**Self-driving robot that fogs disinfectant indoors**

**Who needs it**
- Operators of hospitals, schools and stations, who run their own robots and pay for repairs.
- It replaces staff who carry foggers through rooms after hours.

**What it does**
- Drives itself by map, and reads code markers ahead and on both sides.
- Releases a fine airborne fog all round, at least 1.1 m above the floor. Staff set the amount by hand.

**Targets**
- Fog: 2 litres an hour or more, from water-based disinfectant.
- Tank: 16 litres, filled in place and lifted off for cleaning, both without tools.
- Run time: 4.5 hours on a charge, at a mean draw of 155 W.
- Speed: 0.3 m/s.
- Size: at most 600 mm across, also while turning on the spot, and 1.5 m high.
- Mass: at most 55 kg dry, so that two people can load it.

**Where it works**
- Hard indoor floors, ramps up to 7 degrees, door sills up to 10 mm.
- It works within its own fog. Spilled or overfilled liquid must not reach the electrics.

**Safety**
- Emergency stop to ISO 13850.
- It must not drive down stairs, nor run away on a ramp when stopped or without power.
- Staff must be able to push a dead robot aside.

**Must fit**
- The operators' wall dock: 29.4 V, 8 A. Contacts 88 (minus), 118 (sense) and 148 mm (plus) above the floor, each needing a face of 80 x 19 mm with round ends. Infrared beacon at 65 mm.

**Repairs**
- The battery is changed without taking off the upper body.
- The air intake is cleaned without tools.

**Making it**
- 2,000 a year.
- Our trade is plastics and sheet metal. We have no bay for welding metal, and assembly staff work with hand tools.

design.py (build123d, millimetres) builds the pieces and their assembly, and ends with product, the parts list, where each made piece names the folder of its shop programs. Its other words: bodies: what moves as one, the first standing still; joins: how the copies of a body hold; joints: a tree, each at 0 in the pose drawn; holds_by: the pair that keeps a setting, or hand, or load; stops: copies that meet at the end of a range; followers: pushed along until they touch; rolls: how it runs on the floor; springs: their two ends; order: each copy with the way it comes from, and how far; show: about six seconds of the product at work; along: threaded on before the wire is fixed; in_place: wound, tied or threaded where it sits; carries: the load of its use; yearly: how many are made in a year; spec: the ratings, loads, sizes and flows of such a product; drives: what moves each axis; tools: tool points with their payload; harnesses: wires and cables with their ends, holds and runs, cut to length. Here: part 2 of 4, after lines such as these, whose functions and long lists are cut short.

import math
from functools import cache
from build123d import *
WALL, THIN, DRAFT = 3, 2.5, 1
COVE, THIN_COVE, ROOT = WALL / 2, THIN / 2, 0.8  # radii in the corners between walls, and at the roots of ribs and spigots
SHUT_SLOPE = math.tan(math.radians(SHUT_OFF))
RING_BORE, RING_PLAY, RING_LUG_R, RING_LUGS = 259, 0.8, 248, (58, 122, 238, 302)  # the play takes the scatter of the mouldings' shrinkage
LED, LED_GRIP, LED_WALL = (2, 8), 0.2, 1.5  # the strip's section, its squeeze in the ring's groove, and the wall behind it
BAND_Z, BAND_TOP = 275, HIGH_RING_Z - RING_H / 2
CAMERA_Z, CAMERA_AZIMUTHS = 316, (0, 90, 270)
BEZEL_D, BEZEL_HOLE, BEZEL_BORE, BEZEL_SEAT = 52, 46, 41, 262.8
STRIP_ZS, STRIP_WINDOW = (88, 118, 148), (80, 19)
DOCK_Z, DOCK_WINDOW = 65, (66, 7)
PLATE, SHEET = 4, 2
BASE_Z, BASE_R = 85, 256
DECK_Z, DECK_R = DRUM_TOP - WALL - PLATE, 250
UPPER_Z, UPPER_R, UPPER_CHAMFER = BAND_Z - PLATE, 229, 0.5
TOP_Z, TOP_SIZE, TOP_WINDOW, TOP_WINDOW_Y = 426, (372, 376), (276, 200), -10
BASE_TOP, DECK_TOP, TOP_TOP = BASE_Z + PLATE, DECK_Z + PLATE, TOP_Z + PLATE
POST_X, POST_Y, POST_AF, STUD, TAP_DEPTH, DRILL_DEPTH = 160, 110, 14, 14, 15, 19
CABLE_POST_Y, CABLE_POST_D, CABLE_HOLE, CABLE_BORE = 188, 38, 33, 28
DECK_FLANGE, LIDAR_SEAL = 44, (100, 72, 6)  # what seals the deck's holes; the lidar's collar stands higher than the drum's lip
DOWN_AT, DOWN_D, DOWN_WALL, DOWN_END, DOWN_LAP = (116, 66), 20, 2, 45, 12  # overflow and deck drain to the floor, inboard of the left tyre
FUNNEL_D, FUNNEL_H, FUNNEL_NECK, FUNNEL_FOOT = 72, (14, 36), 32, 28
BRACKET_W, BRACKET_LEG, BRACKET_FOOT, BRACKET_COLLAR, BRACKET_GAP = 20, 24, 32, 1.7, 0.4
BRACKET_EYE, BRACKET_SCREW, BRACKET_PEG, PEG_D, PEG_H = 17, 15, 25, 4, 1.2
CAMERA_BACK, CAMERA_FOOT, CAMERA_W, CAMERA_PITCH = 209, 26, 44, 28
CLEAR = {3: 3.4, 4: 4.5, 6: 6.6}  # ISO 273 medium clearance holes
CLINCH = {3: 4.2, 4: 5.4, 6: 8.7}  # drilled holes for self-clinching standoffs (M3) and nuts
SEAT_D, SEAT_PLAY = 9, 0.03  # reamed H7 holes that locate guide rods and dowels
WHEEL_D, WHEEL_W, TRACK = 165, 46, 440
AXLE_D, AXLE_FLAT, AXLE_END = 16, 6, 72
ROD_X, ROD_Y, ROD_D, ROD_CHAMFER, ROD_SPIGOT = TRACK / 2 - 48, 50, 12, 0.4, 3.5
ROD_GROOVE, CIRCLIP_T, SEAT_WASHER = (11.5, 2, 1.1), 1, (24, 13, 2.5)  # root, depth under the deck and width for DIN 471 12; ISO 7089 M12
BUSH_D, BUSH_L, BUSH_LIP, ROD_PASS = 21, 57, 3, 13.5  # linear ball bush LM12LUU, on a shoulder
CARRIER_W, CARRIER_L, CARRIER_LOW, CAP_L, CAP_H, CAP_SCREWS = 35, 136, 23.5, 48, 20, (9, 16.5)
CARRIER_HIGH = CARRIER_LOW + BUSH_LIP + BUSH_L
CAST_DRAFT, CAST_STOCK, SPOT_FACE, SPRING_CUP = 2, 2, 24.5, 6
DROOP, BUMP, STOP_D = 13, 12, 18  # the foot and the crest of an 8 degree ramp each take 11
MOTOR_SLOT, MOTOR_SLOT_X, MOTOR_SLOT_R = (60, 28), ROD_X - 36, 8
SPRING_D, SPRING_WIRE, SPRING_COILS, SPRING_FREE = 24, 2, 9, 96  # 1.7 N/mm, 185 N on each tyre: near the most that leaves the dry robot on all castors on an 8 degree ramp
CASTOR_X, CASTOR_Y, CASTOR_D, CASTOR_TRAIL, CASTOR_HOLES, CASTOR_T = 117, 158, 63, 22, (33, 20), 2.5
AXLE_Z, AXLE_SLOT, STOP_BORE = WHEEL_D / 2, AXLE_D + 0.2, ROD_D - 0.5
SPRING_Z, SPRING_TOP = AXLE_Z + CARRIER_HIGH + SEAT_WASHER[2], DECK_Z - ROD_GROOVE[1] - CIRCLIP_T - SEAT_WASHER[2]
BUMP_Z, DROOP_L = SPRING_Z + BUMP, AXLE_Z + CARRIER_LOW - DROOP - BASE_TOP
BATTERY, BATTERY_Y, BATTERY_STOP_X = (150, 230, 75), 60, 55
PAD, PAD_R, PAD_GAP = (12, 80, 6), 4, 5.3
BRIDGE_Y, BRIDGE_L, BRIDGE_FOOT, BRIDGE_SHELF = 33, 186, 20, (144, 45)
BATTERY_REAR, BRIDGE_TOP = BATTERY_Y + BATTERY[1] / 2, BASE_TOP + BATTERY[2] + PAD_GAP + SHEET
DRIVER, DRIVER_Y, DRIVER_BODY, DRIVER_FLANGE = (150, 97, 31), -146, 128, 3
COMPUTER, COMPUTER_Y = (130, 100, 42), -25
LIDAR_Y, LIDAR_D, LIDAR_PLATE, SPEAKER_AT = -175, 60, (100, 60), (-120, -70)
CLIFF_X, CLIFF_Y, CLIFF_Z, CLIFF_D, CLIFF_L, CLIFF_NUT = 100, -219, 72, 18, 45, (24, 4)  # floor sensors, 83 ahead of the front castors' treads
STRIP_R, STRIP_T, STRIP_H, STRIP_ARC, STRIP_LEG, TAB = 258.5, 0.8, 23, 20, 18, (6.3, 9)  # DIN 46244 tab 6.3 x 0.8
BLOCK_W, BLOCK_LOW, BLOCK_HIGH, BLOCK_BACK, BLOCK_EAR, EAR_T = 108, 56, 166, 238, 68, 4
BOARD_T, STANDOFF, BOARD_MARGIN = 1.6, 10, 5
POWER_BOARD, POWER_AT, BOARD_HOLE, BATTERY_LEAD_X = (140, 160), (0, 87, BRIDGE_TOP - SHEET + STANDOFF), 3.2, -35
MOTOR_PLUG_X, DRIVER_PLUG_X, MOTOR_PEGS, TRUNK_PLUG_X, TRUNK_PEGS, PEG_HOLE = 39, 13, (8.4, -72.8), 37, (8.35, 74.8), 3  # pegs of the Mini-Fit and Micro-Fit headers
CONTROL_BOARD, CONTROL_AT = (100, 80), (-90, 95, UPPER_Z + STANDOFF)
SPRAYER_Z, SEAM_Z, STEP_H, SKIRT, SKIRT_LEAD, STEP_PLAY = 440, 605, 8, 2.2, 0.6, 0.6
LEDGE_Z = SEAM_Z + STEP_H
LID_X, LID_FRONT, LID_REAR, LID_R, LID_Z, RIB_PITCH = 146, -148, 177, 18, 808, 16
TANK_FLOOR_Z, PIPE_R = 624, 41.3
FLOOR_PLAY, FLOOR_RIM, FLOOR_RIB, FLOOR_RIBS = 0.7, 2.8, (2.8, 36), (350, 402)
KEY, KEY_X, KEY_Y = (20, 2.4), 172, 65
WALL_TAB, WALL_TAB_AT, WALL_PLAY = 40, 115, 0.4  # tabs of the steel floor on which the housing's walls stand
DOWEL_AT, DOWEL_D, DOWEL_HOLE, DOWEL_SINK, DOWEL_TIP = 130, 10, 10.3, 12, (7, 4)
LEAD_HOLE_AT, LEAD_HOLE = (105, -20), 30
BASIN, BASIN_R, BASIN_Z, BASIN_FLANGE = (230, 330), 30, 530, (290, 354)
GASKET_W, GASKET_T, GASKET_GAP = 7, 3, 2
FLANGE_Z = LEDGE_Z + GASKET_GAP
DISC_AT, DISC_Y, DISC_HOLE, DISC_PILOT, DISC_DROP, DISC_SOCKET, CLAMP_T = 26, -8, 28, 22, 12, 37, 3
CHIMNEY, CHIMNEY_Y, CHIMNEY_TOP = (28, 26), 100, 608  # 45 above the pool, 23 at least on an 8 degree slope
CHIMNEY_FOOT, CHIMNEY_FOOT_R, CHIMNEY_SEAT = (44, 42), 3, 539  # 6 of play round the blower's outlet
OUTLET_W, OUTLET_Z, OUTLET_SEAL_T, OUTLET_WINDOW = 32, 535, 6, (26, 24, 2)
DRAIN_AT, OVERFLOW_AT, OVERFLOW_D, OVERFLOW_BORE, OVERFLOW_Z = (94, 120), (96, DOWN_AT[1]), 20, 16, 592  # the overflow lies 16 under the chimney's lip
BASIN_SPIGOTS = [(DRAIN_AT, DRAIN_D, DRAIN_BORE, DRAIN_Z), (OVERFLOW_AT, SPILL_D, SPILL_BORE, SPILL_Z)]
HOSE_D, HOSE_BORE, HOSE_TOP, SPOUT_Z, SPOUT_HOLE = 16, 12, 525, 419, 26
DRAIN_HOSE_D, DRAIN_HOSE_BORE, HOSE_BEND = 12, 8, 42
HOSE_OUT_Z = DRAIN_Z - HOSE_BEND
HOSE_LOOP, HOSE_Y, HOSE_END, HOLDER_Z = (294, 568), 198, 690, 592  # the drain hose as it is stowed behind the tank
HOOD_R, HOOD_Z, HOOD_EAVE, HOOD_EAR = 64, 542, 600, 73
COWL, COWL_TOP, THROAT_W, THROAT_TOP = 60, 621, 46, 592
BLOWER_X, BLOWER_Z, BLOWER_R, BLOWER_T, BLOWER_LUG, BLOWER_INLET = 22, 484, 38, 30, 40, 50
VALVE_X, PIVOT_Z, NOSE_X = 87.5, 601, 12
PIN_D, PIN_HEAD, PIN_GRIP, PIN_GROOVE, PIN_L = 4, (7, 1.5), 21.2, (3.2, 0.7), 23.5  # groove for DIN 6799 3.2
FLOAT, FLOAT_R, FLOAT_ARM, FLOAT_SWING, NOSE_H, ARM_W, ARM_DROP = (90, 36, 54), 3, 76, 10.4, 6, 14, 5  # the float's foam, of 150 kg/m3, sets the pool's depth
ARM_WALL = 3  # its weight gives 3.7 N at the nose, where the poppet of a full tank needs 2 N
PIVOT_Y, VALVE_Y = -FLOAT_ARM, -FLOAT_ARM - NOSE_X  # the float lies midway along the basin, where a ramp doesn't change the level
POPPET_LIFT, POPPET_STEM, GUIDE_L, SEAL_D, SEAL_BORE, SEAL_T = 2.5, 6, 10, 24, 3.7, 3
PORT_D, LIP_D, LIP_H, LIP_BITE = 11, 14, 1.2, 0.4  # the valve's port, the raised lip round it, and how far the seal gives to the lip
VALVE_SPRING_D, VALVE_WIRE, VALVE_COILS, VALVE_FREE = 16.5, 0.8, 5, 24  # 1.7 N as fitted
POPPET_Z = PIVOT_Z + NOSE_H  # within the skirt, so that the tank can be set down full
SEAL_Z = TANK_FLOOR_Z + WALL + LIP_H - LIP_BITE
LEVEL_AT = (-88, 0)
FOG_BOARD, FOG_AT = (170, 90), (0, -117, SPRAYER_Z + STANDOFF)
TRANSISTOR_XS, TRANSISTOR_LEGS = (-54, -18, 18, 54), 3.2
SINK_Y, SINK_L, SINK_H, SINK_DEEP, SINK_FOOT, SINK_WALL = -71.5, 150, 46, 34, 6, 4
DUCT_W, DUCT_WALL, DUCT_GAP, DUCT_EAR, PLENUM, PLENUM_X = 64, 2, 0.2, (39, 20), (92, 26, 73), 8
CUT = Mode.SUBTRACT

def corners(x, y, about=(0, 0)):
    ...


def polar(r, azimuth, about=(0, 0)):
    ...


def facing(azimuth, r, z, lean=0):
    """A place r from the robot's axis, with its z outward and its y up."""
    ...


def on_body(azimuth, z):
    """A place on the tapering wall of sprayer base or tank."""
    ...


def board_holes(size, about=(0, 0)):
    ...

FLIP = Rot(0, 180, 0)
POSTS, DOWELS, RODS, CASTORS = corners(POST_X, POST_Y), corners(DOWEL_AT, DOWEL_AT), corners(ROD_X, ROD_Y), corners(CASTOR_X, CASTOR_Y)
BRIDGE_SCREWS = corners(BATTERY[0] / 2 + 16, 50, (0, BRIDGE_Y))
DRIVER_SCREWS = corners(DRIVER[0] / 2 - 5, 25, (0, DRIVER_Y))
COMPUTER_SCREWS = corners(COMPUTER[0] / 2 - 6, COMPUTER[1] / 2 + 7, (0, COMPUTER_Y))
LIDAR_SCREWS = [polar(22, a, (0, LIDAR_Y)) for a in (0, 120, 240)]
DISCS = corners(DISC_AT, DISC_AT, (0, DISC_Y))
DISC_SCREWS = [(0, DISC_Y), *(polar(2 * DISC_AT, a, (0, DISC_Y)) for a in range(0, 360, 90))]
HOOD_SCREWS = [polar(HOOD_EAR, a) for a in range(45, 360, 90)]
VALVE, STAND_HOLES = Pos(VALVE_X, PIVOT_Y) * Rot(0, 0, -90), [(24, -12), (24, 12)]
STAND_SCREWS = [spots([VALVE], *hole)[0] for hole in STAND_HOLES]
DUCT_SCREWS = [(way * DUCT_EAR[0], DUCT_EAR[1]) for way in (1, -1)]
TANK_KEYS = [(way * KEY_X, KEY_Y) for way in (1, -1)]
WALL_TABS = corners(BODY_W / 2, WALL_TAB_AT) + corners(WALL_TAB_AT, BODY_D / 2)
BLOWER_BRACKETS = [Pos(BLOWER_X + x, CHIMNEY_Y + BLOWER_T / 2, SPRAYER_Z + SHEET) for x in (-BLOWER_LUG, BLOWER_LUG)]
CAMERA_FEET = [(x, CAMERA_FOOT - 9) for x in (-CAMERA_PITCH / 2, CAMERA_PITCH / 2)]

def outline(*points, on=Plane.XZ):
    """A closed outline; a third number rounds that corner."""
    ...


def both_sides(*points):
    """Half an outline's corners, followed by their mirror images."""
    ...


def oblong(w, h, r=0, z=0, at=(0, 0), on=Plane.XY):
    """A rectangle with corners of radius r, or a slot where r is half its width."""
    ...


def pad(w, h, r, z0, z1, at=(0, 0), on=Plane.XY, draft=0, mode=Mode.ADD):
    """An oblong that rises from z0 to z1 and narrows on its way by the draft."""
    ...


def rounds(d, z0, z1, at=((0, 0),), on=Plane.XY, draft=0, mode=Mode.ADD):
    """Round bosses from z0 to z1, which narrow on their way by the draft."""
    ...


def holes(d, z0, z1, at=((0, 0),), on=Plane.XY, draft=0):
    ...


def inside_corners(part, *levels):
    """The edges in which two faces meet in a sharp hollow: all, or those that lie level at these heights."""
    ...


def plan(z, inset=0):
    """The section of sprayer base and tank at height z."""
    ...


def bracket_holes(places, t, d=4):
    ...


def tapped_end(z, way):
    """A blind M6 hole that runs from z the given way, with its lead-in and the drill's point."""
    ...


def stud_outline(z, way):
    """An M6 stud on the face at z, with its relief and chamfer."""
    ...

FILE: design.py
def make_cable_post():
    """Carries the trunk through the lidar slot; its spigots line the holes of both decks, and its flange presses a gasket on the lower."""
    high, spigot, bore, flange, r = UPPER_Z - DECK_TOP, CABLE_HOLE / 2, CABLE_BORE / 2, DECK_FLANGE / 2, CABLE_POST_D / 2
    low, top = -PLATE - 1, high + PLATE + 1
    with BuildPart() as post:
        revolve(outline((bore + 0.4, low, 0.8), (spigot - 0.5, low), (spigot - 0.1, low + 1), (spigot, GASKET_GAP), (flange, GASKET_GAP), (flange, GASKET_GAP + THIN),
                        (r, GASKET_GAP + THIN), (r - 0.6, high), (spigot, high), (spigot - 0.1, top - 1), (spigot - 0.5, top), (bore - 0.3, top, 0.8)), Axis.Z)
    return post.part


def make_deck_gasket():
    return sleeve(DECK_FLANGE, CABLE_HOLE, 0, GASKET_T)


LIDAR_SEAL_BORE, LIDAR_SEAL_R = LIDAR_D - 4.5, 30  # the base squeezes the collar's web by a quarter


def make_lidar_seal():
    """A collar on the deck, which grips the lidar's base and covers the screws of its plate."""
    with BuildPart() as seal:
        pad(*LIDAR_SEAL[:2], LIDAR_SEAL_R, 0, LIDAR_SEAL[2])
        holes(LIDAR_SEAL_BORE, 0, LIDAR_SEAL[2])
    return seal.part


def make_deck_drain():
    """Stands on the base plate and presses a gasket under the deck. It takes what lands on the deck, and the overflow, past the electrics to the floor."""
    r, spigot, flange, seat, top = DOWN_D / 2, CABLE_HOLE / 2, DECK_FLANGE / 2, DECK_Z - GASKET_GAP, DECK_TOP - 0.5
    with BuildPart() as drain:
        revolve(outline((r - 1.2, DOWN_END), (r - 0.7, DOWN_END + 1), (r, BASE_TOP), (r + DOWN_WALL, BASE_TOP), (spigot - 0.3, seat - THIN, 1), (flange, seat - THIN),
                        (flange, seat), (spigot, seat, ROOT), (spigot - 0.1, top - 1.5), (spigot - 1, top), (spigot - DOWN_WALL, top), (r, BASE_TOP + 4),
                        (r - DOWN_WALL, BASE_TOP), (r - DOWN_WALL - 0.7, DOWN_END)), Axis.Z)
    return drain.part


def make_overflow_funnel():
    """Stands between upper deck and top plate. The sprayer's overflow hose hangs freely in its mouth, and its tail in the deck drain."""
    r, mouth, neck, foot, low = DOWN_D / 2, FUNNEL_D / 2, FUNNEL_NECK / 2, FUNNEL_FOOT / 2, DECK_TOP - DOWN_LAP
    cup = [(neck, TOP_Z - FUNNEL_H[1], 5), (mouth - 0.5, TOP_Z - FUNNEL_H[0], 5)]
    with BuildPart() as funnel:
        revolve(outline((r - 1.5, low), (r - 1, low + 1), (r, BAND_Z), (foot, BAND_Z), *cup, (mouth, TOP_Z), (mouth - DOWN_WALL, TOP_Z),
                        *[(out - DOWN_WALL, z + 0.8, bend) for out, z, bend in reversed(cup)], (foot - DOWN_WALL, BAND_Z + 3, 1), (r - DOWN_WALL, BAND_Z + 1, 1),
                        (r - DOWN_WALL - 1, low)), Axis.Z)
    return funnel.part


def angle_section(t, leg, foot):
    """A right angle bent to a radius of one thickness: the leg rises along z, the foot runs along y."""
    return outline((0, leg), (0, 0, 2 * t), (foot, 0), (foot, t), (t, t, t), (t, leg), on=Plane.YZ)


def make_angle_bracket():
    with BuildPart() as bracket:
        extrude(angle_section(SHEET, BRACKET_LEG, BRACKET_FOOT), BRACKET_W / 2, both=True)
        rounds(4 + SHEET, -SHEET - BRACKET_COLLAR, 0, [(0, BRACKET_EYE)], Plane.XZ)  # drawn collar
        holes(4, -SHEET - BRACKET_COLLAR, 0, [(0, BRACKET_EYE)], Plane.XZ)
        holes(CLEAR[4], 0, SHEET, [(0, BRACKET_SCREW)])
        rounds(PEG_D, -PEG_H, 0, [(0, BRACKET_PEG)])  # half-sheared peg, which clocks it
        holes(PEG_D, SHEET - PEG_H, SHEET, [(0, BRACKET_PEG)])
    return bracket.part


CAMERA_EYE, CAMERA_LEG, CAMERA_LEAD = CAMERA_Z - BAND_Z, CAMERA_Z - BAND_Z + 18, 19


def make_camera_bracket():
    with BuildPart() as bracket:
        extrude(angle_section(SHEET, CAMERA_LEG, CAMERA_FOOT), CAMERA_W / 2, both=True)
        holes(CLEAR[4], 0, SHEET, CAMERA_FEET)
        holes(CLEAR[3], -SHEET, 0, [(x, CAMERA_EYE) for x, _ in CAMERA_FEET], Plane.XZ)
        holes(CAMERA_LEAD, -SHEET, 0, [(0, CAMERA_EYE)], Plane.XZ)
    return bracket.part


BRIDGE_W, BRIDGE_H = BATTERY[0] + 2 * (PAD_GAP + SHEET), BRIDGE_TOP - BASE_TOP
SHELF_AT, SHELF_HOLES = (0, (BRIDGE_L + BRIDGE_SHELF[1]) / 2), board_holes(POWER_BOARD, (0, POWER_AT[1] - BRIDGE_Y))


def make_battery_bridge():
    """The battery slides under it from the rear; its top runs on as a shelf for the power board."""
    half, t = BRIDGE_W / 2, SHEET
    with BuildPart() as bridge:
        extrude(outline(*both_sides((half - t, BRIDGE_H - t, t), (half - t, 0, 2 * t), (half + BRIDGE_FOOT, 0), (half + BRIDGE_FOOT, t), (half, t, t),
                                    (half, BRIDGE_H, 2 * t))), BRIDGE_L / 2, both=True)
        holes(CLEAR[4], 0, t, [(x, y - BRIDGE_Y) for x, y in BRIDGE_SCREWS])
        pad(*BRIDGE_SHELF, 0, BRIDGE_H - t, BRIDGE_H, SHELF_AT)
        holes(CLINCH[4], BRIDGE_H - t, BRIDGE_H, SHELF_HOLES[:2])
        holes(CLINCH[3], BRIDGE_H - t, BRIDGE_H, SHELF_HOLES[2:])
    return bridge.part


def make_battery_pad():
    with BuildPart() as foam:
        pad(*PAD[:2], PAD_R, 0, PAD[2])
    return foam.part


# Suspension

def carrier_casting():
    foot, low, high = 0.5 - CAST_STOCK, CARRIER_LOW - CAST_STOCK, CARRIER_HIGH + SPRING_CUP
    section = outline(*both_sides((CAP_L / 2, foot, 2), (CAP_L / 2, low, 5), (CARRIER_L / 2, low, 2), (CARRIER_L / 2, high, 2)), on=Plane.YZ)
    with BuildPart() as casting:
        extrude(section, CARRIER_W / 2, taper=CAST_DRAFT)
        pad(2 * ROD_Y - 36, high - low - 20, 8, 0, CARRIER_W / 2, (0, (low + high) / 2), Plane.YZ, -CAST_DRAFT, CUT)
        mirror(about=Plane.YZ)
    return casting.part


def make_wheel_carrier():
    """The origin lies on the axle, which runs along x and bears on the roof of the slot with its flat."""
    r, spot, seat, top = BUSH_D / 2, SPOT_FACE / 2, CARRIER_LOW + BUSH_LIP, CARRIER_HIGH + SPRING_CUP + 1
    bore = [(0, CARRIER_LOW - 3), (spot, CARRIER_LOW - 3), (spot, CARRIER_LOW), (ROD_PASS / 2, CARRIER_LOW), (ROD_PASS / 2, seat), (r, seat),
            (r, CARRIER_HIGH - 0.3), (r + 0.3, CARRIER_HIGH), (spot, CARRIER_HIGH), (spot, top), (0, top)]
    with BuildPart() as carrier:
        add(carrier_casting())
        pad(CARRIER_W, CAP_L + 2, 0, -CAST_STOCK, 0.5, mode=CUT)
        pad(CARRIER_W, AXLE_SLOT, 0, 0, AXLE_FLAT, mode=CUT)
        for y in (-ROD_Y, ROD_Y):
            revolve(outline(*[(y + out, z) for out, z in bore], on=Plane.YZ), Axis((0, y, 0), (0, 0, 1)), mode=CUT)
        holes(6, 0, 0.5 + TAP_DEPTH, corners(*CAP_SCREWS))
        holes(5, 0, 0.5 + DRILL_DEPTH, corners(*CAP_SCREWS))
    return carrier.part


def cap_section():
    with BuildSketch(Plane.YZ) as section:
        add(outline(*both_sides((CAP_L / 2, -CAP_H, 2), (CAP_L / 2, -0.5, 1)), on=Plane.XY))
        with Locations((0, 0.1)):
            Circle(AXLE_SLOT / 2, mode=CUT)
    return section.sketch


def make_axle_cap():
    """Stops 1 short of the carrier, so that its screws squeeze the axle."""
    with BuildPart() as cap:
        extrude(cap_section(), CARRIER_W / 2, both=True)
        holes(CLEAR[6], -CAP_H, 0, corners(*CAP_SCREWS))
    return cap.part


def rod_end():
    """A spigot and its shoulder: radius, and distance from the end."""
    spigot, r = (SEAT_D - SEAT_PLAY) / 2, ROD_D / 2
    return [(spigot - ROD_CHAMFER, 0), (spigot, ROD_CHAMFER), (spigot, ROD_SPIGOT), (r - ROD_CHAMFER, ROD_SPIGOT), (r, ROD_SPIGOT + ROD_CHAMFER)]


def make_guide_rod():
    """Its spigots stand in reamed holes of base plate and deck; a circlip holds the spring, so that the deck goes on unloaded."""
    length, (root, under, width) = DECK_Z - BASE_TOP, ROD_GROOVE
    low, top, groove = -ROD_SPIGOT, length + ROD_SPIGOT, length - under
    with BuildPart() as rod:
        revolve(outline((0, low), *[(r, low + h) for r, h in rod_end()], (ROD_D / 2, groove - width), (root / 2, groove - width), (root / 2, groove), (ROD_D / 2, groove),
                        *[(r, top - h) for r, h in reversed(rod_end())], (0, top)), Axis.Z)
        tapped_end(low, 1)
        tapped_end(top, -1)
    return rod.part


def sleeve(d, bore, z0, z1):
    with BuildPart() as tube:
        rounds(d, z0, z1)
        holes(bore, z0, z1)
    return tube.part


def make_wheel_spring():
    return sleeve(SPRING_D, SPRING_D - 2 * SPRING_WIRE, 0, SPRING_TOP - SPRING_Z)


def make_bump_stop():
    return sleeve(STOP_D, STOP_BORE, 0, SPRING_TOP - BUMP_Z)


def make_droop_stop():
    return sleeve(STOP_D, STOP_BORE, 0, DROOP_L)


# Charging contacts

STRIP_BEND = 90 - STRIP_ARC / 2
STRIP_FLAT = 2
STRIP_KNEE = Vector(*polar(STRIP_R - 2 * STRIP_T, STRIP_ARC / 2)) + Vector(*polar(STRIP_FLAT, 90 + STRIP_ARC / 2))
STRIP_X, STRIP_END = STRIP_KNEE.X + 1.5 * STRIP_T, STRIP_KNEE.Y + STRIP_LEG


def make_charging_strip():
    """Rolled to the drum; both ends are bent back through the block and end as tabs for push-on terminals."""
    with BuildPart() as strip:
        with BuildSketch():
            with BuildLine():
                ends = []
                for r, knee in ((STRIP_R, 2 * STRIP_T), (STRIP_R - STRIP_T, STRIP_T)):
                    face = CenterArc((0, 0), r, -90, STRIP_ARC / 2)
                    flat = Line(face @ 1, face @ 1 + (face % 1) * STRIP_FLAT)
                    bend = JernArc(flat @ 1, flat % 1, knee, STRIP_BEND)
                    ends.append(Line(bend @ 1, bend @ 1 + (0, STRIP_LEG)) @ 1)
                Line(*ends)
                Line((0, -STRIP_R), (0, STRIP_T - STRIP_R))
            make_face()
            mirror(about=Plane.YZ)
        extrude(amount=STRIP_H / 2, both=True)
        for way in (1, -1):
            pad(3 * STRIP_X, 2 * TAB[1], 0, way * TAB[0] / 2, way * STRIP_H, (0, STRIP_END), mode=CUT)
    return strip.part


def block_body(inset=0):
    """The contact block as a solid, curved in front like the strips."""
    back = Plane(facing(0, BLOCK_BACK - inset, (BLOCK_LOW + BLOCK_HIGH) / 2))
    with BuildPart() as body:
        pad(BLOCK_W - 2 * inset, BLOCK_HIGH - BLOCK_LOW - 2 * inset, 5 - inset, 0, 25, on=back, draft=DRAFT)
        rounds(2 * (STRIP_R - STRIP_T - 0.05 - inset), BLOCK_LOW - 1, BLOCK_HIGH + 1, mode=Mode.INTERSECT)
    return body.part


def make_contact_block():
    back, eye = Plane(facing(0, BLOCK_BACK, 0)), BASE_TOP + BRACKET_EYE
    with BuildPart() as block:
        add(block_body())
        pad(2 * BLOCK_EAR + 16, 28, 3, 0, EAR_T, (0, eye), back, DRAFT)
        add(block_body(THIN), mode=CUT)
        fillet(inside_corners(block.part), THIN_COVE)
        holes(CLEAR[4], 0, EAR_T, [(-BLOCK_EAR, eye), (BLOCK_EAR, eye)], back, -DRAFT)
        with BuildSketch(back):
            with Locations(*[(side * (STRIP_X - 0.5), z) for side in (1, -1) for z in STRIP_ZS]):
                Rectangle(2.4, STRIP_H + 0.6)
            with Locations((0, DOCK_Z)):
                Rectangle(DOCK_WINDOW[0] + 2.2, DOCK_WINDOW[1] + 3.2)
        extrude(amount=25, mode=CUT)
    return block.part


# Atomizer

def make_sprayer_floor():
    with BuildPart() as floor:
        extrude(Pos(0, 0, -SPRAYER_Z) * plan(SPRAYER_Z, WALL + WALL_PLAY), SHEET)
        for tab in WALL_TABS:
            pad(WALL_TAB, WALL_TAB, 0, 0, SHEET, tab)
        extrude(Pos(0, 0, -SPRAYER_Z) * plan(SPRAYER_Z, WALL_PLAY), SHEET, mode=Mode.INTERSECT)
        holes(SPOUT_HOLE, 0, SHEET, [OVERFLOW_AT])
        holes(SEAT_D, 0, SHEET, DOWELS)
        holes(CLINCH[4], 0, SHEET, DUCT_SCREWS)
        holes(LEAD_HOLE, 0, SHEET, [LEAD_HOLE_AT])
        holes(CLINCH[3], 0, SHEET, board_holes(FOG_BOARD, FOG_AT))
        holes(CLEAR[4], 0, SHEET, [(x, SINK_Y + y) for x, y in SINK_SCREWS])
        bracket_holes(BLOWER_BRACKETS, SHEET, CLINCH[4])
    return floor.part


DOWEL_FOOT, DOWEL_L, DOWEL_PILOT, DOWEL_GROOVE = SPRAYER_Z - TOP_TOP, 14, 1.5, (8.5, PLATE - 0.85, 1.5)


def make_dowel():
    """A foot of the sprayer, located by its pilot in the floor; the wire ring in its groove snaps into the top plate's lower countersink."""
    r, (root, start, width) = DOWEL_D / 2, DOWEL_GROOVE
    pilot, top = (SEAT_D - SEAT_PLAY) / 2, DOWEL_FOOT + DOWEL_PILOT
    with BuildPart() as dowel:
        with BuildSketch():
            RegularPolygon(POST_AF / 2, 6, major_radius=False)
        extrude(amount=DOWEL_FOOT)
        revolve(outline((0, -DOWEL_L), (DOWEL_TIP[0] / 2, -DOWEL_L), (r, DOWEL_TIP[1] - DOWEL_L), (r, -start - width), (root / 2, -start - width), (root / 2, -start), (r, -start),
                        (r, DOWEL_FOOT), (pilot, DOWEL_FOOT), (pilot, top - 0.3), (pilot - 0.3, top), *stud_outline(top, 1)), Axis.Z)
    return dowel.part


def basin_body(inset=0):
    """The basin's outside as a solid, or what lies inset within it."""
    with BuildPart() as body:
        pad(BASIN[0] - 2 * inset, BASIN[1] - 2 * inset, BASIN_R - inset, FLANGE_Z + THIN, BASIN_Z - THIN + inset, draft=1.5)
        fillet(body.edges().group_by(Axis.Z)[0], 5 - inset)
    return body.part


def chimney_body(grow=0):
    """The flue, and the pocket at its foot for the blower's gasket."""
    with BuildPart() as body:
        pad(CHIMNEY_FOOT[0] + 2 * grow, CHIMNEY_FOOT[1] + 2 * grow, CHIMNEY_FOOT_R + grow, BASIN_Z - THIN, CHIMNEY_SEAT + grow, (0, CHIMNEY_Y), draft=2)
        pad(CHIMNEY[0] + 2 * grow, CHIMNEY[1] + 2 * grow, 1.2 + grow, CHIMNEY_SEAT, CHIMNEY_TOP, (0, CHIMNEY_Y), draft=0.6)
    return body.part


def make_blower_gasket():
    """The rim of the blower's outlet presses into its face, and may stand 2.5 off centre."""
    with BuildPart() as gasket:
        pad(*CHIMNEY_FOOT, CHIMNEY_FOOT_R, 0, OUTLET_SEAL_T)
        pad(*OUTLET_WINDOW, 0, OUTLET_SEAL_T, mode=CUT)
    return gasket.part


def disc_sockets():
    """A ring round each transducer, tied by ribs to the screw bosses, so that the floor doesn't give way to the seals."""
    under, step = BASIN_Z - THIN, DISC_AT * math.sqrt(2)
    low = under - DISC_DROP + 2
    with BuildPart() as sockets:
        for angle in (45, 135):
            for y in (-step, 0, step):
                pad(2 * step, 2, 0, under, low, (0, y), Plane(Pos(0, DISC_Y) * Rot(0, 0, angle)), DRAFT)
        rounds(DISC_SOCKET + 4, under, low, DISCS, draft=DRAFT)
        holes(DISC_SOCKET, under, low, DISCS, draft=-DRAFT)
    return sockets.part

def make_basin():
    under = BASIN_Z - THIN
    with BuildPart() as basin:
        add(basin_body())
        pad(*BASIN_FLANGE, 20, FLANGE_Z, FLANGE_Z + THIN)
        rounds(12, FLANGE_Z, LEDGE_Z, DOWELS, draft=DRAFT)  # they set the gasket's squeeze
        add(basin_body(THIN), mode=CUT)
        add(chimney_body(2))
        add(chimney_body(), mode=CUT)
        holes(CLEAR[6], LEDGE_Z, FLANGE_Z + THIN, DOWELS)
        add(disc_sockets())
        holes(DISC_HOLE, under, BASIN_Z, DISCS)
        holes(8.3, under, BASIN_Z, [LEVEL_AT])
        rounds(OVERFLOW_D, BASIN_Z, OVERFLOW_Z, [OVERFLOW_AT], draft=0.6)
        holes(OVERFLOW_BORE, OVERFLOW_Z, BASIN_Z, [OVERFLOW_AT], draft=0.6)
        for spot, d, bore, tip in BASIN_SPIGOTS:
            rounds(d, under, tip, [spot], draft=0.6)
            holes(bore, BASIN_Z, tip, [spot], draft=0.6)
            chamfer(basin.edges().filter_by(GeomType.CIRCLE).group_by(Axis.Z)[0].sort_by(SortBy.RADIUS)[-1], 0.5)
        rounds(8, under, under - DISC_DROP, DISC_SCREWS, draft=DRAFT)
        holes(2.85, under - DISC_DROP, under - 1, DISC_SCREWS, draft=0.6)
        rounds(8, BASIN_Z, HOOD_Z, HOOD_SCREWS + STAND_SCREWS, draft=DRAFT)
        holes(2.85, HOOD_Z, BASIN_Z, HOOD_SCREWS + STAND_SCREWS, draft=0.6)
    return basin.part


def make_overflow_hose():
    """Hangs from the basin's overflow pipe through the sprayer's floor."""
    return sleeve(HOSE_D, HOSE_BORE, 0, HOSE_TOP - SPOUT_Z)


def make_drain_hose():
    """Stowed with its stopper 100 above the overflow, so that nothing can leak from it. Out of its holder it reaches a bucket beside the robot."""
    y = DRAIN_AT[1]
    with BuildPart() as hose:
        with BuildLine(Plane.YZ):
            FilletPolyline((y, HOSE_TOP), (y, HOSE_OUT_Z), (HOSE_LOOP[0], HOSE_OUT_Z), (HOSE_Y, HOSE_LOOP[1]), (HOSE_Y, HOSE_END), radius=HOSE_BEND)
        with BuildSketch(Plane.XY.offset(HOSE_TOP)), Locations((0, y)):
            Circle(DRAIN_HOSE_D / 2)
            Circle(DRAIN_HOSE_BORE / 2, mode=CUT)
        sweep()
    return hose.part


def make_hose_stopper():
    r, head = DRAIN_HOSE_BORE / 2, DRAIN_HOSE_D / 2
    barbs = [p for z in (-18, -12, -6) for p in ((r - 0.1, z), (r + 0.5, z + 4), (r - 0.1, z + 4))]
    with BuildPart() as stopper:
        revolve(outline((0, -18), *barbs, (r - 0.1, 0), (head, 0), (head, 8, 1), (0, 8)), Axis.Z)
    return stopper.part


HOLDER = on_body(180, HOLDER_Z) * Pos(-DRAIN_AT[0], 0)


def make_hose_holder():
    """The origin is the middle of its adhesive base; the hose runs along y."""
    high = HOSE_Y - HOLDER.position.Y
    with BuildPart() as holder:
        pad(20, 20, 2, 0, 2)
        pad(8, 8, 0, 2, high)
        rounds(DRAIN_HOSE_D + 2.6, -4, 4, [(0, high)], Plane.XZ)
        holes(DRAIN_HOSE_D - 0.4, -4, 4, [(0, high)], Plane.XZ)
        pad(DRAIN_HOSE_D - 3, 8, 0, high, high + DRAIN_HOSE_D, mode=CUT)
    return holder.part


def band_clip(d, wide):
    with BuildPart() as clip:
        add(sleeve(d + 1.2, d - 0.4, 0, wide))
        for y in (-d / 4, d / 4):
            pad(7, 0.8, 0, 2, wide - 2, (-d / 2 - 2.6, y))
    return clip.part


def make_hose_clip():
    return band_clip(HOSE_D, 10)


def make_drain_clip():
    return band_clip(DRAIN_HOSE_D, 8)


GASKET_EDGES = [(BASIN[0] + 2 * out, BASIN[1] + 2 * out, BASIN_R + out) for out in (1, 1 + GASKET_W)]


def make_basin_gasket():
    with BuildPart() as gasket:
        pad(*GASKET_EDGES[1], 0, GASKET_T)
        pad(*GASKET_EDGES[0], 0, GASKET_T, mode=CUT)
    return gasket.part


HOOD_WALL, HOOD_TOP, HOOD_NECK = 2, TANK_FLOOR_Z + STEP_H - 1, PIPE_R + 2.9


def hood_line(inset=0):
    drop = 0.6 * inset
    return [(HOOD_R - inset, HOOD_Z), (HOOD_R - 1 - inset, HOOD_EAVE - drop, 8 - inset), (HOOD_NECK - inset, TANK_FLOOR_Z - 3 - drop, 2 + inset), (HOOD_NECK - 2 - inset, HOOD_TOP)]


def hood_body(inset=0):
    """The bell over the discs, the cowl over the chimney and the low throat between them, as a solid."""
    with BuildPart() as body:
        revolve(outline((0, HOOD_Z), *hood_line(inset), (0, HOOD_TOP)), Axis.Z)
        pad(COWL - 2 * inset, COWL - 2 * inset, 6 - inset, HOOD_Z, COWL_TOP - inset, (0, CHIMNEY_Y), draft=DRAFT)
        pad(THROAT_W - 2 * inset, COWL, 0, HOOD_Z, THROAT_TOP - inset, (0, HOOD_R), draft=DRAFT)
    return body.part


def make_fog_hood():
    """Its rim dips into the pool, so that the blower's air can leave only upward. The cowl keeps the fountains' splash out of the chimney.

    The tapered neck enters the fog pipe only after the tank's skirt has found its step."""
    with BuildPart() as hood:
        with BuildSketch(Plane.XY.offset(HOOD_Z)), PolarLocations(HOOD_EAR - 6, 4, 45):
            RectangleRounded(24, 14, 4)
        extrude(amount=HOOD_WALL)
        add(hood_body())
        add(hood_body(HOOD_WALL), mode=CUT)
        holes(4.2, HOOD_Z, HOOD_Z + HOOD_WALL, HOOD_SCREWS)
    return hood.part


def make_transducer_plate():
    with BuildPart() as plate:
        pad(118, 118, 24, 0, CLAMP_T, (0, DISC_Y))
        holes(DISC_PILOT, 0, CLAMP_T, DISCS)
        holes(4.3, 0, CLAMP_T, DISC_SCREWS)
    return plate.part


PIVOT = Plane(origin=(0, 0, PIVOT_Z - HOOD_Z), x_dir=(1, 0, 0), z_dir=(0, -1, 0))


def make_valve_stand(drilled=True):
    """Two tapering cheeks for the float arm's pin; the origin lies under the pin."""
    high, inner = PIVOT_Z - HOOD_Z + 5.5, ARM_W / 2 + 0.5
    with BuildPart() as stand:
        for side in (1, -1):
            loft([oblong(28, 4.2, z=THIN, at=(0, side * (inner + 1.4))), oblong(10, 2.8, z=high, at=(0, side * (inner + 1.4)))], ruled=True)
        pad(48, 36, 4, 0, THIN, (7, 0))
        holes(4.2, 0, THIN, STAND_HOLES)
        if drilled:
            holes(PIN_D + 0.1, -15, 15, on=PIVOT)
    return stand.part


def float_cup(inset=0):
    with BuildPart() as cup:
        pad(FLOAT[0] - 2 * inset, FLOAT[1] - 2 * inset, 6 - inset, 4 - FLOAT[2], 4 - inset, (-FLOAT_ARM, 0), draft=0.6)
    return cup.part


def arm_beam(inset=0):
    """The beam as a solid; inset, the room within and under it."""
    root, tip = FLOAT[0] / 2 - FLOAT_ARM - 4, NOSE_X + 3
    with BuildPart() as beam:
        pad(tip - inset - root, ARM_W - 2 * inset, 0, -ARM_DROP, 4 - inset, ((tip - inset + root) / 2, 0), draft=0.6)
        if inset:
            pad(tip - root, ARM_W, 0, -ARM_DROP, 4 - FLOAT[2], ((tip + root) / 2, 0), draft=-3)
    return beam.part


def make_float_arm(drilled=True):
    """The origin is the pivot: the cup for the float lies on one side, the nose under the poppet on the other."""
    with BuildPart() as arm:
        add([float_cup(), arm_beam()])
        add([float_cup(ARM_WALL), arm_beam(ARM_WALL)], mode=CUT)
        for x, y in ((FLOAT[0] / 4, FLOAT[1] / 2 - ARM_WALL - 0.3), (FLOAT[0] / 2 - ARM_WALL - 0.3, FLOAT[1] / 4)):  # ribs that bite into the foam
            rounds(3, 3, 12 - FLOAT[2], corners(x, y, (-FLOAT_ARM, 0)), draft=0.6)
        extrude(outline((NOSE_X - 2.6, 4), (NOSE_X + 2.6, 4), (NOSE_X + 0.3, NOSE_H), (NOSE_X - 0.3, NOSE_H)), 3, both=True)
        if drilled:
            holes(PIN_D + 0.2, -ARM_W, ARM_W, on=Plane.XZ)
    return arm.part


def make_float():
    with BuildPart() as block:
        pad(FLOAT[0] - 2 * ARM_WALL, FLOAT[1] - 2 * ARM_WALL, FLOAT_R, 0, FLOAT[2] - ARM_WALL)
    return block.part


def make_pivot_pin():
    r, (head, high), (root, width) = PIN_D / 2, PIN_HEAD, PIN_GROOVE
    with BuildPart() as pin:
        revolve(outline((0, -high), (head / 2, -high), (head / 2, 0), (r, 0), (r, PIN_GRIP), (root / 2, PIN_GRIP), (root / 2, PIN_GRIP + width), (r, PIN_GRIP + width),
                        (r, PIN_L - 0.4), (r - 0.4, PIN_L), (0, PIN_L)), Axis.Z)
    return pin.part


POPPET_FOOT, POPPET_WAIST, POPPET_NECK, POPPET_HEAD = (17, 2), 13, (4, SEAL_T), (3.4, 2, 1)
POPPET_SEAT, POPPET_STOP = SEAL_Z - POPPET_Z, TANK_FLOOR_Z - GUIDE_L - POPPET_LIFT - POPPET_Z


def make_poppet():
    """The seal is stretched over the conical head, and grips the neck under it, which is as long as the seal is thick, so that it stays flat."""
    tip, cone, land = POPPET_HEAD
    r, under = POPPET_STEM / 2, POPPET_SEAT + POPPET_NECK[1]
    with BuildPart() as poppet:
        for d, top in (POPPET_FOOT, (POPPET_WAIST, POPPET_STOP), (POPPET_STEM, POPPET_SEAT), (POPPET_NECK[0], under)):
            rounds(d, 0, top)
        revolve(outline((0, under), (r, under), (r, under + land), (tip / 2, under + land + cone), (0, under + land + cone)), Axis.Z)
    return poppet.part


def make_poppet_seal():
    return sleeve(SEAL_D, SEAL_BORE, 0, SEAL_T)


def make_poppet_spring():
    return sleeve(VALVE_SPRING_D, VALVE_SPRING_D - 2 * VALVE_WIRE, 0, TANK_FLOOR_Z - POPPET_Z - POPPET_FOOT[1])


def make_tank_floor():
    """With the fog pipe, ribs against sagging, and the valve's port: a raised lip above it, and four vanes in it that guide the poppet.

    Its rim stands on the housing, over the walls; two keys reach deeper, and hold a tank that is turned round off its seat.
    Rim and skirt form a trough 14 deep, open all round, which is filled with adhesive while the tank lies upside down."""
    top, valve, edge, lip = TANK_FLOOR_Z + WALL, (VALVE_X, VALVE_Y), SKIRT + FLOOR_PLAY, LIP_D / 2
    with BuildPart() as floor:
        loft([plan(LEDGE_Z, edge + 1), plan(TANK_FLOOR_Z, edge), plan(top, edge)], ruled=True)
        loft([plan(LEDGE_Z, edge + FLOOR_RIM + 0.2), plan(TANK_FLOOR_Z, edge + FLOOR_RIM)], ruled=True, mode=CUT)
        for angle in range(0, 180, 30):
            pad(FLOOR_RIBS[angle % 90 > 0], FLOOR_RIB[0], 0, top, top + FLOOR_RIB[1], on=Plane.XY.rotated((0, 0, angle)), draft=0.6)
        for key in TANK_KEYS:
            pad(*KEY[::-1], 0, TANK_FLOOR_Z, SEAM_Z + 0.5, key, draft=0.6)
        rounds(2 * (PIPE_R + THIN), LID_Z - WALL, top, draft=-DRAFT)
        holes(2 * PIPE_R, LID_Z - WALL, TANK_FLOOR_Z, draft=-DRAFT)
        fillet(inside_corners(floor.part, TANK_FLOOR_Z), COVE)
        fillet(inside_corners(floor.part), ROOT)
        revolve(outline((lip - 1, top), (lip + 1, top), (lip + 0.25, top + LIP_H), (lip - 0.25, top + LIP_H), on=Plane(Pos(*valve) * Plane.XZ.location)),
                Axis((*valve, 0), (0, 0, 1)))
        rounds(PORT_D + 3.2, TANK_FLOOR_Z, TANK_FLOOR_Z - GUIDE_L + 2, [valve], draft=0.6)
        holes(PORT_D, top, TANK_FLOOR_Z - GUIDE_L, [valve], draft=-0.6)
        for angle in range(45, 360, 90):
            pad(3.2, 1.5, 0, top, TANK_FLOOR_Z - GUIDE_L, (POPPET_STEM / 2 + 1.8, 0), Plane(Pos(*valve) * Rot(0, 0, angle)), 0.6)
    return floor.part


SINK_SCREWS = [(-60, 14), (60, 14)]


def sink_section():
    """A wall for the transistors, a foot, and five fins."""
    fins = [p for z in range(12, SINK_H, 8) for p in ((SINK_WALL, z), (SINK_DEEP, z + 0.2), (SINK_DEEP, z + 1.8), (SINK_WALL, z + 2))]
    return outline((0, 0), (SINK_DEEP, 0), (SINK_DEEP, SINK_FOOT), (SINK_WALL, SINK_FOOT), *fins, (0, SINK_H), on=Plane.YZ)


SINK_EYE = 25  # between two fins


def make_heat_sink():
    with BuildPart() as sink:
        extrude(sink_section(), SINK_L / 2, both=True)
        holes(4, 0, SINK_FOOT, SINK_SCREWS)
        holes(3, -SINK_WALL, 0, [(x, SINK_EYE) for x in TRANSISTOR_XS], Plane.XZ)
    return sink.part


DUCT_FRONT, DUCT_REAR, DUCT_COVE = SINK_Y + SINK_DEEP + DUCT_GAP, CHIMNEY_Y - BLOWER_T / 2 - DUCT_GAP, DUCT_WALL / 2


def duct_body(inset=0):
    """The tunnel and the box at the blower's inlet, as a solid; inset, it runs out at the front."""
    front, middle = DUCT_FRONT + 1 - 3 * inset, DUCT_REAR - PLENUM[1] / 2
    half, high, bend = DUCT_W / 2 - inset, SINK_H - inset, DUCT_COVE + DUCT_WALL - inset
    with BuildPart() as body:
        pad(PLENUM[0] - 2 * inset, PLENUM[1] - 2 * inset, 4 - inset, 0, PLENUM[2] - inset, (PLENUM_X, middle), draft=0.6)
        fillet(body.edges().group_by(Axis.Z)[-1], bend)
        extrude(outline(*both_sides((half, 0), (half - high * SHUT_SLOPE, high, bend)), on=Plane.XZ.offset(-middle)), middle - front)
    return body.part


def duct_mouth():
    with BuildPart() as mouth:
        rounds(BLOWER_INLET, -5, 6, [(-BLOWER_X, 0)], Plane(facing(180, DUCT_REAR, BLOWER_Z - SPRAYER_Z - SHEET)))
    return mouth.part


def make_air_duct():
    """Its wings close the heat sink's fins, so that the blower draws its air along them from both ends."""
    with BuildPart() as duct:
        add(duct_body())
        pad(SINK_L, THIN, 0, 0, SINK_H + DUCT_WALL, (0, DUCT_FRONT + THIN / 2), draft=0.6)
        pad(2 * DUCT_EAR[0] + 14, 14, 3, 0, DUCT_WALL, (0, DUCT_EAR[1]))
        fillet(inside_corners(duct.part), DUCT_COVE)
        add([duct_body(DUCT_WALL), duct_mouth()], mode=CUT)
        holes(CLEAR[4], 0, DUCT_WALL, DUCT_SCREWS)
    return duct.part


# Circuit boards

def bare_board(size):
    with BuildPart() as board:
        pad(*size, 0, 0, BOARD_T)
        holes(BOARD_HOLE, 0, BOARD_T, board_holes(size))
    return board.part


def make_power_board():
    """Its front holes are open slots, which slide under two keyhole standoffs; two thumb screws at the hatch hold the rear."""
    with BuildPart() as board:
        add(bare_board(POWER_BOARD))
        for x, y in board_holes(POWER_BOARD)[:2]:
            pad(BOARD_HOLE, 2 * BOARD_MARGIN, 0, 0, BOARD_T, (x, y - BOARD_MARGIN), mode=CUT)
        for x, (half, y) in (*((way * x, MOTOR_PEGS) for way in (1, -1) for x in (MOTOR_PLUG_X, DRIVER_PLUG_X)), (TRUNK_PLUG_X, TRUNK_PEGS)):
            holes(PEG_HOLE, 0, BOARD_T, [(x - half, y), (x + half, y)])
    return board.part


def make_controller_board():
    return bare_board(CONTROL_BOARD)


def make_fog_board():
    return bare_board(FOG_BOARD)


# The hub motor, bought whole: its axis is z, outboard

def make_hub_axle():
    with BuildPart() as axle:
        rounds(AXLE_D, -AXLE_END, -WHEEL_W / 2 - 1)
        chamfer(axle.edges().sort_by(Axis.Z)[0], 0.8)
        rounds(15, -WHEEL_W / 2 - 1, 19.5)
        pad(6, AXLE_D, 0, -AXLE_END, -29, (-AXLE_FLAT - 3, 0), mode=CUT)
    return axle.part


def make_hub_stator():
    with BuildPart() as stator:
        revolve(outline((7.5, -3), (31, -3), (31, -13), (55.5, -13), (55.5, 15), (31, 15), (31, 5), (7.5, 5)), Axis.Z)
        with BuildSketch(Plane.XY.offset(-13)), PolarLocations(48, 27):
            Rectangle(18, 2.5)
        extrude(amount=28, mode=CUT)
    return stator.part


def make_hub_encoder():
    return sleeve(60, 24, -6, -3)


def make_hub_magnets():
    return sleeve(118, 112, -13, 15)


def make_hub_rim():
    with BuildPart() as rim:
        revolve(outline((0, 23), (48, 23), (50, 22), (57, 22), (58, 23), (66, 23), (66, 21), (64, 21), (64, -20), (59, -20), (59, 19), (20, 19), (20, 11), (16, 11),
                        (16, 20), (13, 20), (13, 20.5), (0, 20.5)), Axis.Z)
    return rim.part


def make_hub_cover():
    with BuildPart() as cover:
        revolve(outline((13, -23), (66, -23), (66, -21), (64, -21), (64, -20), (20, -20), (20, -8), (16, -8), (16, -17), (13, -17)), Axis.Z)
        rounds(6, -24.2, -23, [polar(61.5, a) for a in range(0, 360, 60)])
    return cover.part


def make_hub_seal():
    return sleeve(26, 15.1, -23, -17.5)


def make_hub_inner_ring():
    return sleeve(23.4, 15, 0, 9)


def make_hub_outer_ring():
    return sleeve(32, 23.5, 0, 9)


def make_tyre():
    r, half = WHEEL_D / 2, WHEEL_W / 2
    grooves = [p for z in (-9, -3.5, 3.5, 9) for p in ((r, z - 0.8), (r - 1.5, z - 0.8), (r - 1.5, z + 0.8), (r, z + 0.8))]
    with BuildPart() as tyre:
        revolve(outline((64, -21), (66, -21), (66, -half), (r, -half, 10), *grooves, (r, half, 10), (66, half), (66, 21), (64, 21)), Axis.Z)
    return tyre.part


# The castor: the origin is the top of its plate, and the wheels trail toward +y

CASTOR_AXLE = Plane(origin=(0, CASTOR_TRAIL, CASTOR_D / 2 - BASE_Z), x_dir=(0, 1, 0), z_dir=(1, 0, 0))


def make_castor_plate():
    with BuildPart() as plate:
        pad(80, 54, 6, -CASTOR_T, 0)
        holes(6.4, -CASTOR_T, 0, corners(*CASTOR_HOLES))
        revolve(outline((0, 0), (21, 0), (21, -8), (5, -8), (5, -13), (8, -13), (8, -15), (0, -15)), Axis.Z)
    return plate.part


def make_castor_fork():
    y, z = CASTOR_TRAIL, CASTOR_D / 2 - BASE_Z
    with BuildPart() as fork:
        rounds(46, -18, -8.05)
        extrude(outline((-20, -18), (20, -18), (y + 13, z - 11, 10), (y - 12, z - 11, 10), on=Plane.YZ), 6, both=True)
        holes(10.1, -13, -8)
        holes(16.2, -15.05, -12.95)
        holes(8.1, -6, 6, on=CASTOR_AXLE)
    return fork.part


def make_castor_wheel():
    r = CASTOR_D / 2
    half = [(0, 23), (8, 23), (10, 20), (r - 10, 20), (r - 8, 24), (r, 24, 4), (r, 7, 4), (9, 7), (9, 6.1), (4, 6.1)]
    with BuildPart() as wheel:
        revolve(outline(*half, *[(p[0], -p[1], *p[2:]) for p in reversed(half)]), Axis.Z)
    return wheel.part


def make_guide_bush():
    with BuildPart() as bush:
        rounds(BUSH_D - 0.02, 0, BUSH_L)
        chamfer(bush.edges().filter_by(GeomType.CIRCLE), 0.4)
        holes(ROD_D + 0.04, 0, BUSH_L)
        for z in (0, BUSH_L - 0.6):  # the wipers lie within the sleeve
            holes(17.4, z, z + 0.6)
    return bush.part


# Electric units, bought

def make_battery():
    with BuildPart() as battery:
        pad(*BATTERY[:2], 6, 0, BATTERY[2])
        fillet(battery.edges().group_by(Axis.Z)[-1], 3)
        rear = BATTERY[1] / 2
        extrude(outline(*both_sides((36, rear + 22, 6), (36, rear), (38, rear), (38, rear + 24, 8)), on=Plane.XY.offset(14)), 20)  # its pull strap
    return battery.part


SOCKET_H = 6
PLUGS = {"Mini-Fit 2x5": (22.2, 9.6, 9), "XT30": (10.2, 5.2, 6), "JST XH 2": (7.3, 5.7, 5), "JST XH 3": (9.8, 5.7, 5), "JST PH 2": (5.8, 4.5, 4.5),
         "JST PH 3": (7.8, 4.5, 4.5), "JST XH 4": (12.3, 5.7, 5), "JST GH 4": (6.3, 4.2, 3), "USB-A": (12.1, 4.6, 12)}
DRIVER_SOCKETS = {name: (plug, Pos(x, y, DRIVER[2])) for name, plug, x, y in (
    ("left", "Mini-Fit 2x5", 18, 25), ("right", "Mini-Fit 2x5", -18, 25), ("supply", "XT30", 50, 25), ("bus", "JST XH 3", -50, 25),
    ("left input", "JST PH 3", 55, -30), ("right input", "JST PH 3", -55, -30))}
COMPUTER_SOCKETS = {name: (plug, facing(azimuth, COMPUTER[azimuth % 180 == 0] / 2 + 1, 22) * Pos(x, 0)) for name, plug, azimuth, x in (
    ("camera 1", "USB-A", 0, 0), ("camera 2", "USB-A", 90, 25), ("camera 3", "USB-A", 270, -25),
    ("supply", "JST XH 2", 180, -15), ("lidar", "JST GH 4", 180, 5), ("serial", "JST XH 4", 180, 45))}


def socket(plug, mouth):
    """A shroud and the pocket for a plug; mouth is its middle, with z outward."""
    w, h, deep = PLUGS[plug]
    pad(w + 2.2, h + 2.2, 0, -SOCKET_H - 3, 0, on=Plane(mouth))
    pad(w + 0.4, h + 0.4, 0, -deep - 0.2, 0, on=Plane(mouth), mode=CUT)


def make_servo_driver():
    w, d, h = DRIVER
    with BuildPart() as driver:
        pad(w, d, 3, 0, DRIVER_FLANGE)
        pad(DRIVER_BODY, d, 3, 0, h - SOCKET_H)
        holes(CLEAR[4], 0, DRIVER_FLANGE, [(x, y - DRIVER_Y) for x, y in DRIVER_SCREWS])
        for plug, mouth in DRIVER_SOCKETS.values():
            socket(plug, mouth)
    return driver.part


AERIAL_AT = (-45, -30)


def make_computer():
    w, d, h = COMPUTER
    with BuildPart() as computer:
        pad(w, d + 28, 3, 0, SHEET)
        pad(w, d, 3, 0, h)
        holes(CLEAR[4], 0, SHEET, [(x, y - COMPUTER_Y) for x, y in COMPUTER_SCREWS])
        with BuildSketch(Plane.XY.offset(h - 7)), Locations((15, 0)), GridLocations(8, 0, 11, 1):
            Rectangle(5, d)
        extrude(amount=7, mode=CUT)
        rounds(6.35, h, h + 7, [AERIAL_AT])  # SMA socket, 1/4-36
        for plug, mouth in COMPUTER_SOCKETS.values():
            socket(plug, mouth)
    return computer.part


LIDAR_SOCKET = "JST GH 4", Pos(0, 0, -SOCKET_H) * FLIP


def make_aerial():
    with BuildPart() as aerial:
        revolve(outline((3.175, 0), (5, 0), (5, 14), (3.5, 50, 2), (0, 50), (0, 7.5), (3.175, 7.5)), Axis.Z)
    return aerial.part


def make_lidar_base():
    with BuildPart() as base:
        revolve(outline((0, 0), (LIDAR_D / 2, 0), (LIDAR_D / 2, 18), (6, 18), (6, 24), (9, 24), (9, 27), (0, 27)), Axis.Z)
        holes(4, 0, 8, [(x, y - LIDAR_Y) for x, y in LIDAR_SCREWS])
        socket(*LIDAR_SOCKET)
    return base.part


def make_lidar_head():
    with BuildPart() as head:
        revolve(outline((6.05, 18.1), (28, 18.1), (26, 39, 3), (0, 39), (0, 27.1), (9.1, 27.1), (9.1, 23.9), (6.05, 23.9)), Axis.Z)
        holes(10, 22, 30, [(-8, 29), (8, 29)], Plane.XZ)
    return head.part


CAMERA_NOSE = BEZEL_SEAT - 4.3 - CAMERA_BACK
LENS_Z = CAMERA_NOSE - 3


def make_camera():
    """The origin is the middle of its back; the lens looks along z out of a conical hood."""
    r = BEZEL_BORE / 2 - 0.3
    with BuildPart() as camera:
        pad(CAMERA_W - 2, CAMERA_W - 2, 4, 0, 28)
        revolve(outline((0, 0), (r, 0), (r, CAMERA_NOSE + 4), (r - 1, CAMERA_NOSE + 4), (9, LENS_Z), (0, LENS_Z)), Axis.Z)
        holes(3, 0, 7, [(x, 0) for x, _ in CAMERA_FEET])
        holes(12, LENS_Z - 8, LENS_Z)  # S-mount, M12 x 0.5
    return camera.part


def make_camera_lens():
    with BuildPart() as lens:
        revolve(outline((0, -6), (6, -6), (6, 0), (9, 0), (9, 4, 2), (0, 5)), Axis.Z)
    return lens.part


def make_dock_receiver():
    with BuildPart() as receiver:
        pad(DOCK_WINDOW[0] + 2, 24, 0, -DOCK_WINDOW[1] / 2 - 1.5, DOCK_WINDOW[1] / 2 + 1.5, (0, -BLOCK_BACK - 12))
        rounds(2 * (STRIP_R + 2.5), -10, 10, mode=Mode.INTERSECT)
    return receiver.part


def make_floor_sensor():
    """It looks down from z = 0."""
    with BuildPart() as sensor:
        rounds(CLIFF_D, 0, CLIFF_L)
        chamfer(sensor.edges().filter_by(GeomType.CIRCLE), 0.6)
        holes(CLIFF_D - 4, 0, 1)
    return sensor.part


LED_SOCKET = "JST PH 2", facing(0, 10 - RING_BORE, 0)


def make_led_strip():
    back = RING_BORE - LED[0] + LED_GRIP / 2
    with BuildPart() as strip:
        add(sleeve(2 * (back + LED[0]), 2 * back, -LED[1] / 2, LED[1] / 2))
        socket(*LED_SOCKET)
    return strip.part


def nut(d, across, high):
    with BuildPart() as hexagon:
        with BuildSketch():
            RegularPolygon(across / 2, 6, major_radius=False)
            Circle(d / 2, mode=CUT)
        extrude(amount=high)
    return hexagon.part


BLOWER_LUGS = [(x, SPRAYER_Z + SHEET + BRACKET_EYE - BLOWER_Z) for x in (-BLOWER_LUG, BLOWER_LUG)]


def make_blower():
    """The closed side lies on z = 0, the inlet faces +z and the outlet +y."""
    reach = OUTLET_Z - BLOWER_Z
    with BuildPart() as blower:
        rounds(2 * BLOWER_R, 0, BLOWER_T)
        pad(OUTLET_W, reach, 0, 0, BLOWER_T, (-BLOWER_X, reach / 2))
        pad(2 * BLOWER_LUG + 11, 11, 11, 0, 4, (0, BLOWER_LUGS[0][1]))
        holes(2 * BLOWER_R - 4, 2, BLOWER_T - 2)
        pad(OUTLET_W - 4.2, reach, 0, 2, BLOWER_T - 2, (-BLOWER_X, reach / 2 + 1), mode=CUT)
        holes(BLOWER_INLET, 2, BLOWER_T)
        holes(CLEAR[4], 0, 4, BLOWER_LUGS)
        revolve(outline((0, 0), (4, 0), (4, 8), (12, 8), (12, 14), (0, 14)), Axis.Z)
    return blower.part


def make_impeller():
    with BuildPart() as impeller:
        revolve(outline((4.05, 3), (31, 3), (31, 4.5), (16, 4.5), (16, 18, 3), (0, 18), (0, 14.1), (12.2, 14.1), (12.2, 7.9), (4.05, 7.9)), Axis.Z)
        with BuildSketch(Plane.XY.offset(4.5)), PolarLocations(27, 20):
            Rectangle(7, 1, rotation=30)
        extrude(amount=22)
    return impeller.part


def make_transducer():
    """The origin lies on the basin's underside; the disc looks up through its seal."""
    with BuildPart() as unit:
        revolve(outline((0, -DISC_DROP), (18, -DISC_DROP), (18, -2), (12.5, -2), (12.5, -2.5), (0, -2.5)), Axis.Z)
        rounds(DISC_PILOT - 0.3, -DISC_DROP, -DISC_DROP - CLAMP_T, draft=2)
    return unit.part


def make_transducer_seal():
    r = DISC_HOLE / 2
    with BuildPart() as seal:
        revolve(outline((11, -2.4), (18, -2.4), (18, 0), (r, 0), (r, THIN), (12, THIN)), Axis.Z)
    return seal.part


def make_level_switch():
    """A float round a stem with a reed contact; the origin lies on the basin's floor."""
    with BuildPart() as switch:
        revolve(outline((0, -12), (4, -12), (4, 1.6), (8, 1.6), (8, 5), (3.5, 5), (3.5, 18), (9.5, 18), (9.5, 34), (3.5, 34), (3.5, 36), (6, 36), (6, 38), (0, 38)), Axis.Z)
    return switch.part


def make_lamp():
    with BuildPart() as lamp:
        revolve(outline((0, 0), (1.9, 0), (1.9, 1), (1.5, 1), (1.5, 5.2, 1.4), (0, 5.2)), Axis.Z)
        pad(3, 0.5, 0, -4, 0)
    return lamp.part


TRANSISTOR_EYE = SHEET + SINK_EYE - STANDOFF - BOARD_T


def make_transistor():
    """TO-220F, insulated: its back lies on y = 0 and its legs end on the board."""
    with BuildPart() as transistor:
        pad(10, 2.7, 0, 3, TRANSISTOR_EYE + 3.3, (0, -1.35))
        pad(10, 4.6, 0, 3, 12, (0, -2.3))
        with BuildSketch(), Locations((0, -TRANSISTOR_LEGS)), GridLocations(2.54, 0, 3, 1):
            Rectangle(1.3, 0.6)
        extrude(amount=3)
        holes(3.2, 0, 3, [(0, TRANSISTOR_EYE)], Plane.XZ)
    return transistor.part


# Fasteners and small standard parts

MOUNT_H, WASHER_T = 6, 1.6


def make_large_washer():
    return sleeve(18, 6.4, 0, WASHER_T)


def make_tie_mount():
    with BuildPart() as mount:
        pad(19, 19, 2, 0, 2)
        pad(8, 11, 0, 2, MOUNT_H)
        pad(8, 6, 0, 2, MOUNT_H - 1.5, mode=CUT)
    return mount.part


def make_grommet():
    r, bore, lip, flange = LEAD_HOLE / 2, 12, 18.5, 2.2
    with BuildPart() as ring:
        revolve(outline((bore, -flange, 0.4), (lip, -flange, 0.9), (lip, 0), (r, 0), (r, SHEET), (lip, SHEET), (lip, SHEET + flange, 0.9), (bore, SHEET + flange, 0.4)), Axis.Z)
    return ring.part


def make_edge_guard():
    """Lines three sides of a motor cable's slot."""
    (length, width), wall, lip = MOTOR_SLOT, 1, 3
    with BuildPart() as guard:
        pad(length, width, MOTOR_SLOT_R, 0, PLATE)
        for z in (-wall, PLATE):
            pad(length + 2 * lip, width + 2 * lip, MOTOR_SLOT_R + lip, z, z + wall)
        pad(length - 2 * wall, width - 2 * wall, MOTOR_SLOT_R - wall, -wall, PLATE + wall, mode=CUT)
        split(bisect_by=Plane.YZ.offset(12), keep=Keep.BOTTOM)
    return guard.part


def clinch_nut(d):
    across, high = {4: (7.9, 2), 6: (11, 4)}[d]
    with BuildPart() as body:
        rounds(across, 0, high)
        rounds(CLINCH[d], -0.9, 0)
        holes(d, -0.9, high)
    return body.part


def thumb_screw(d):
    """DIN 464, twice as long as thick."""
    collar, high = {3: (5, 7.5), 4: (6, 9.5)}[d]
    with BuildPart() as bolt:
        revolve(outline((0, -2 * d), (0.4 * d, -2 * d), (d / 2, -1.9 * d), (d / 2, 0), (d, 0), (d, collar), (2 * d, collar, 0.4), (2 * d, high, 0.4), (0, high)), Axis.Z)
    return bolt.part


def make_keyhole_standoff():
    """Its knurled foot is pressed flush into the sheet."""
    neck = STANDOFF + BOARD_T + 0.1
    with BuildPart() as standoff:
        for d, z0, z1 in ((CLINCH[4] + 0.15, 0, 1), (CLINCH[4] - 0.02, 1, STANDOFF), (3, STANDOFF, neck), (5, neck, neck + 1)):
            rounds(d, z0, z1)
    return standoff.part


SPACER_M = 4  # both threads, major diameter
SPACER_PITCH = 0.7  # thread pitch
SPACER_L = 30  # length of the hexagon, the height that it gives
SPACER_STUD = 8  # stud length
SPACER_AF = 7  # width across flats
SPACER_DEPTH = 8  # female thread depth
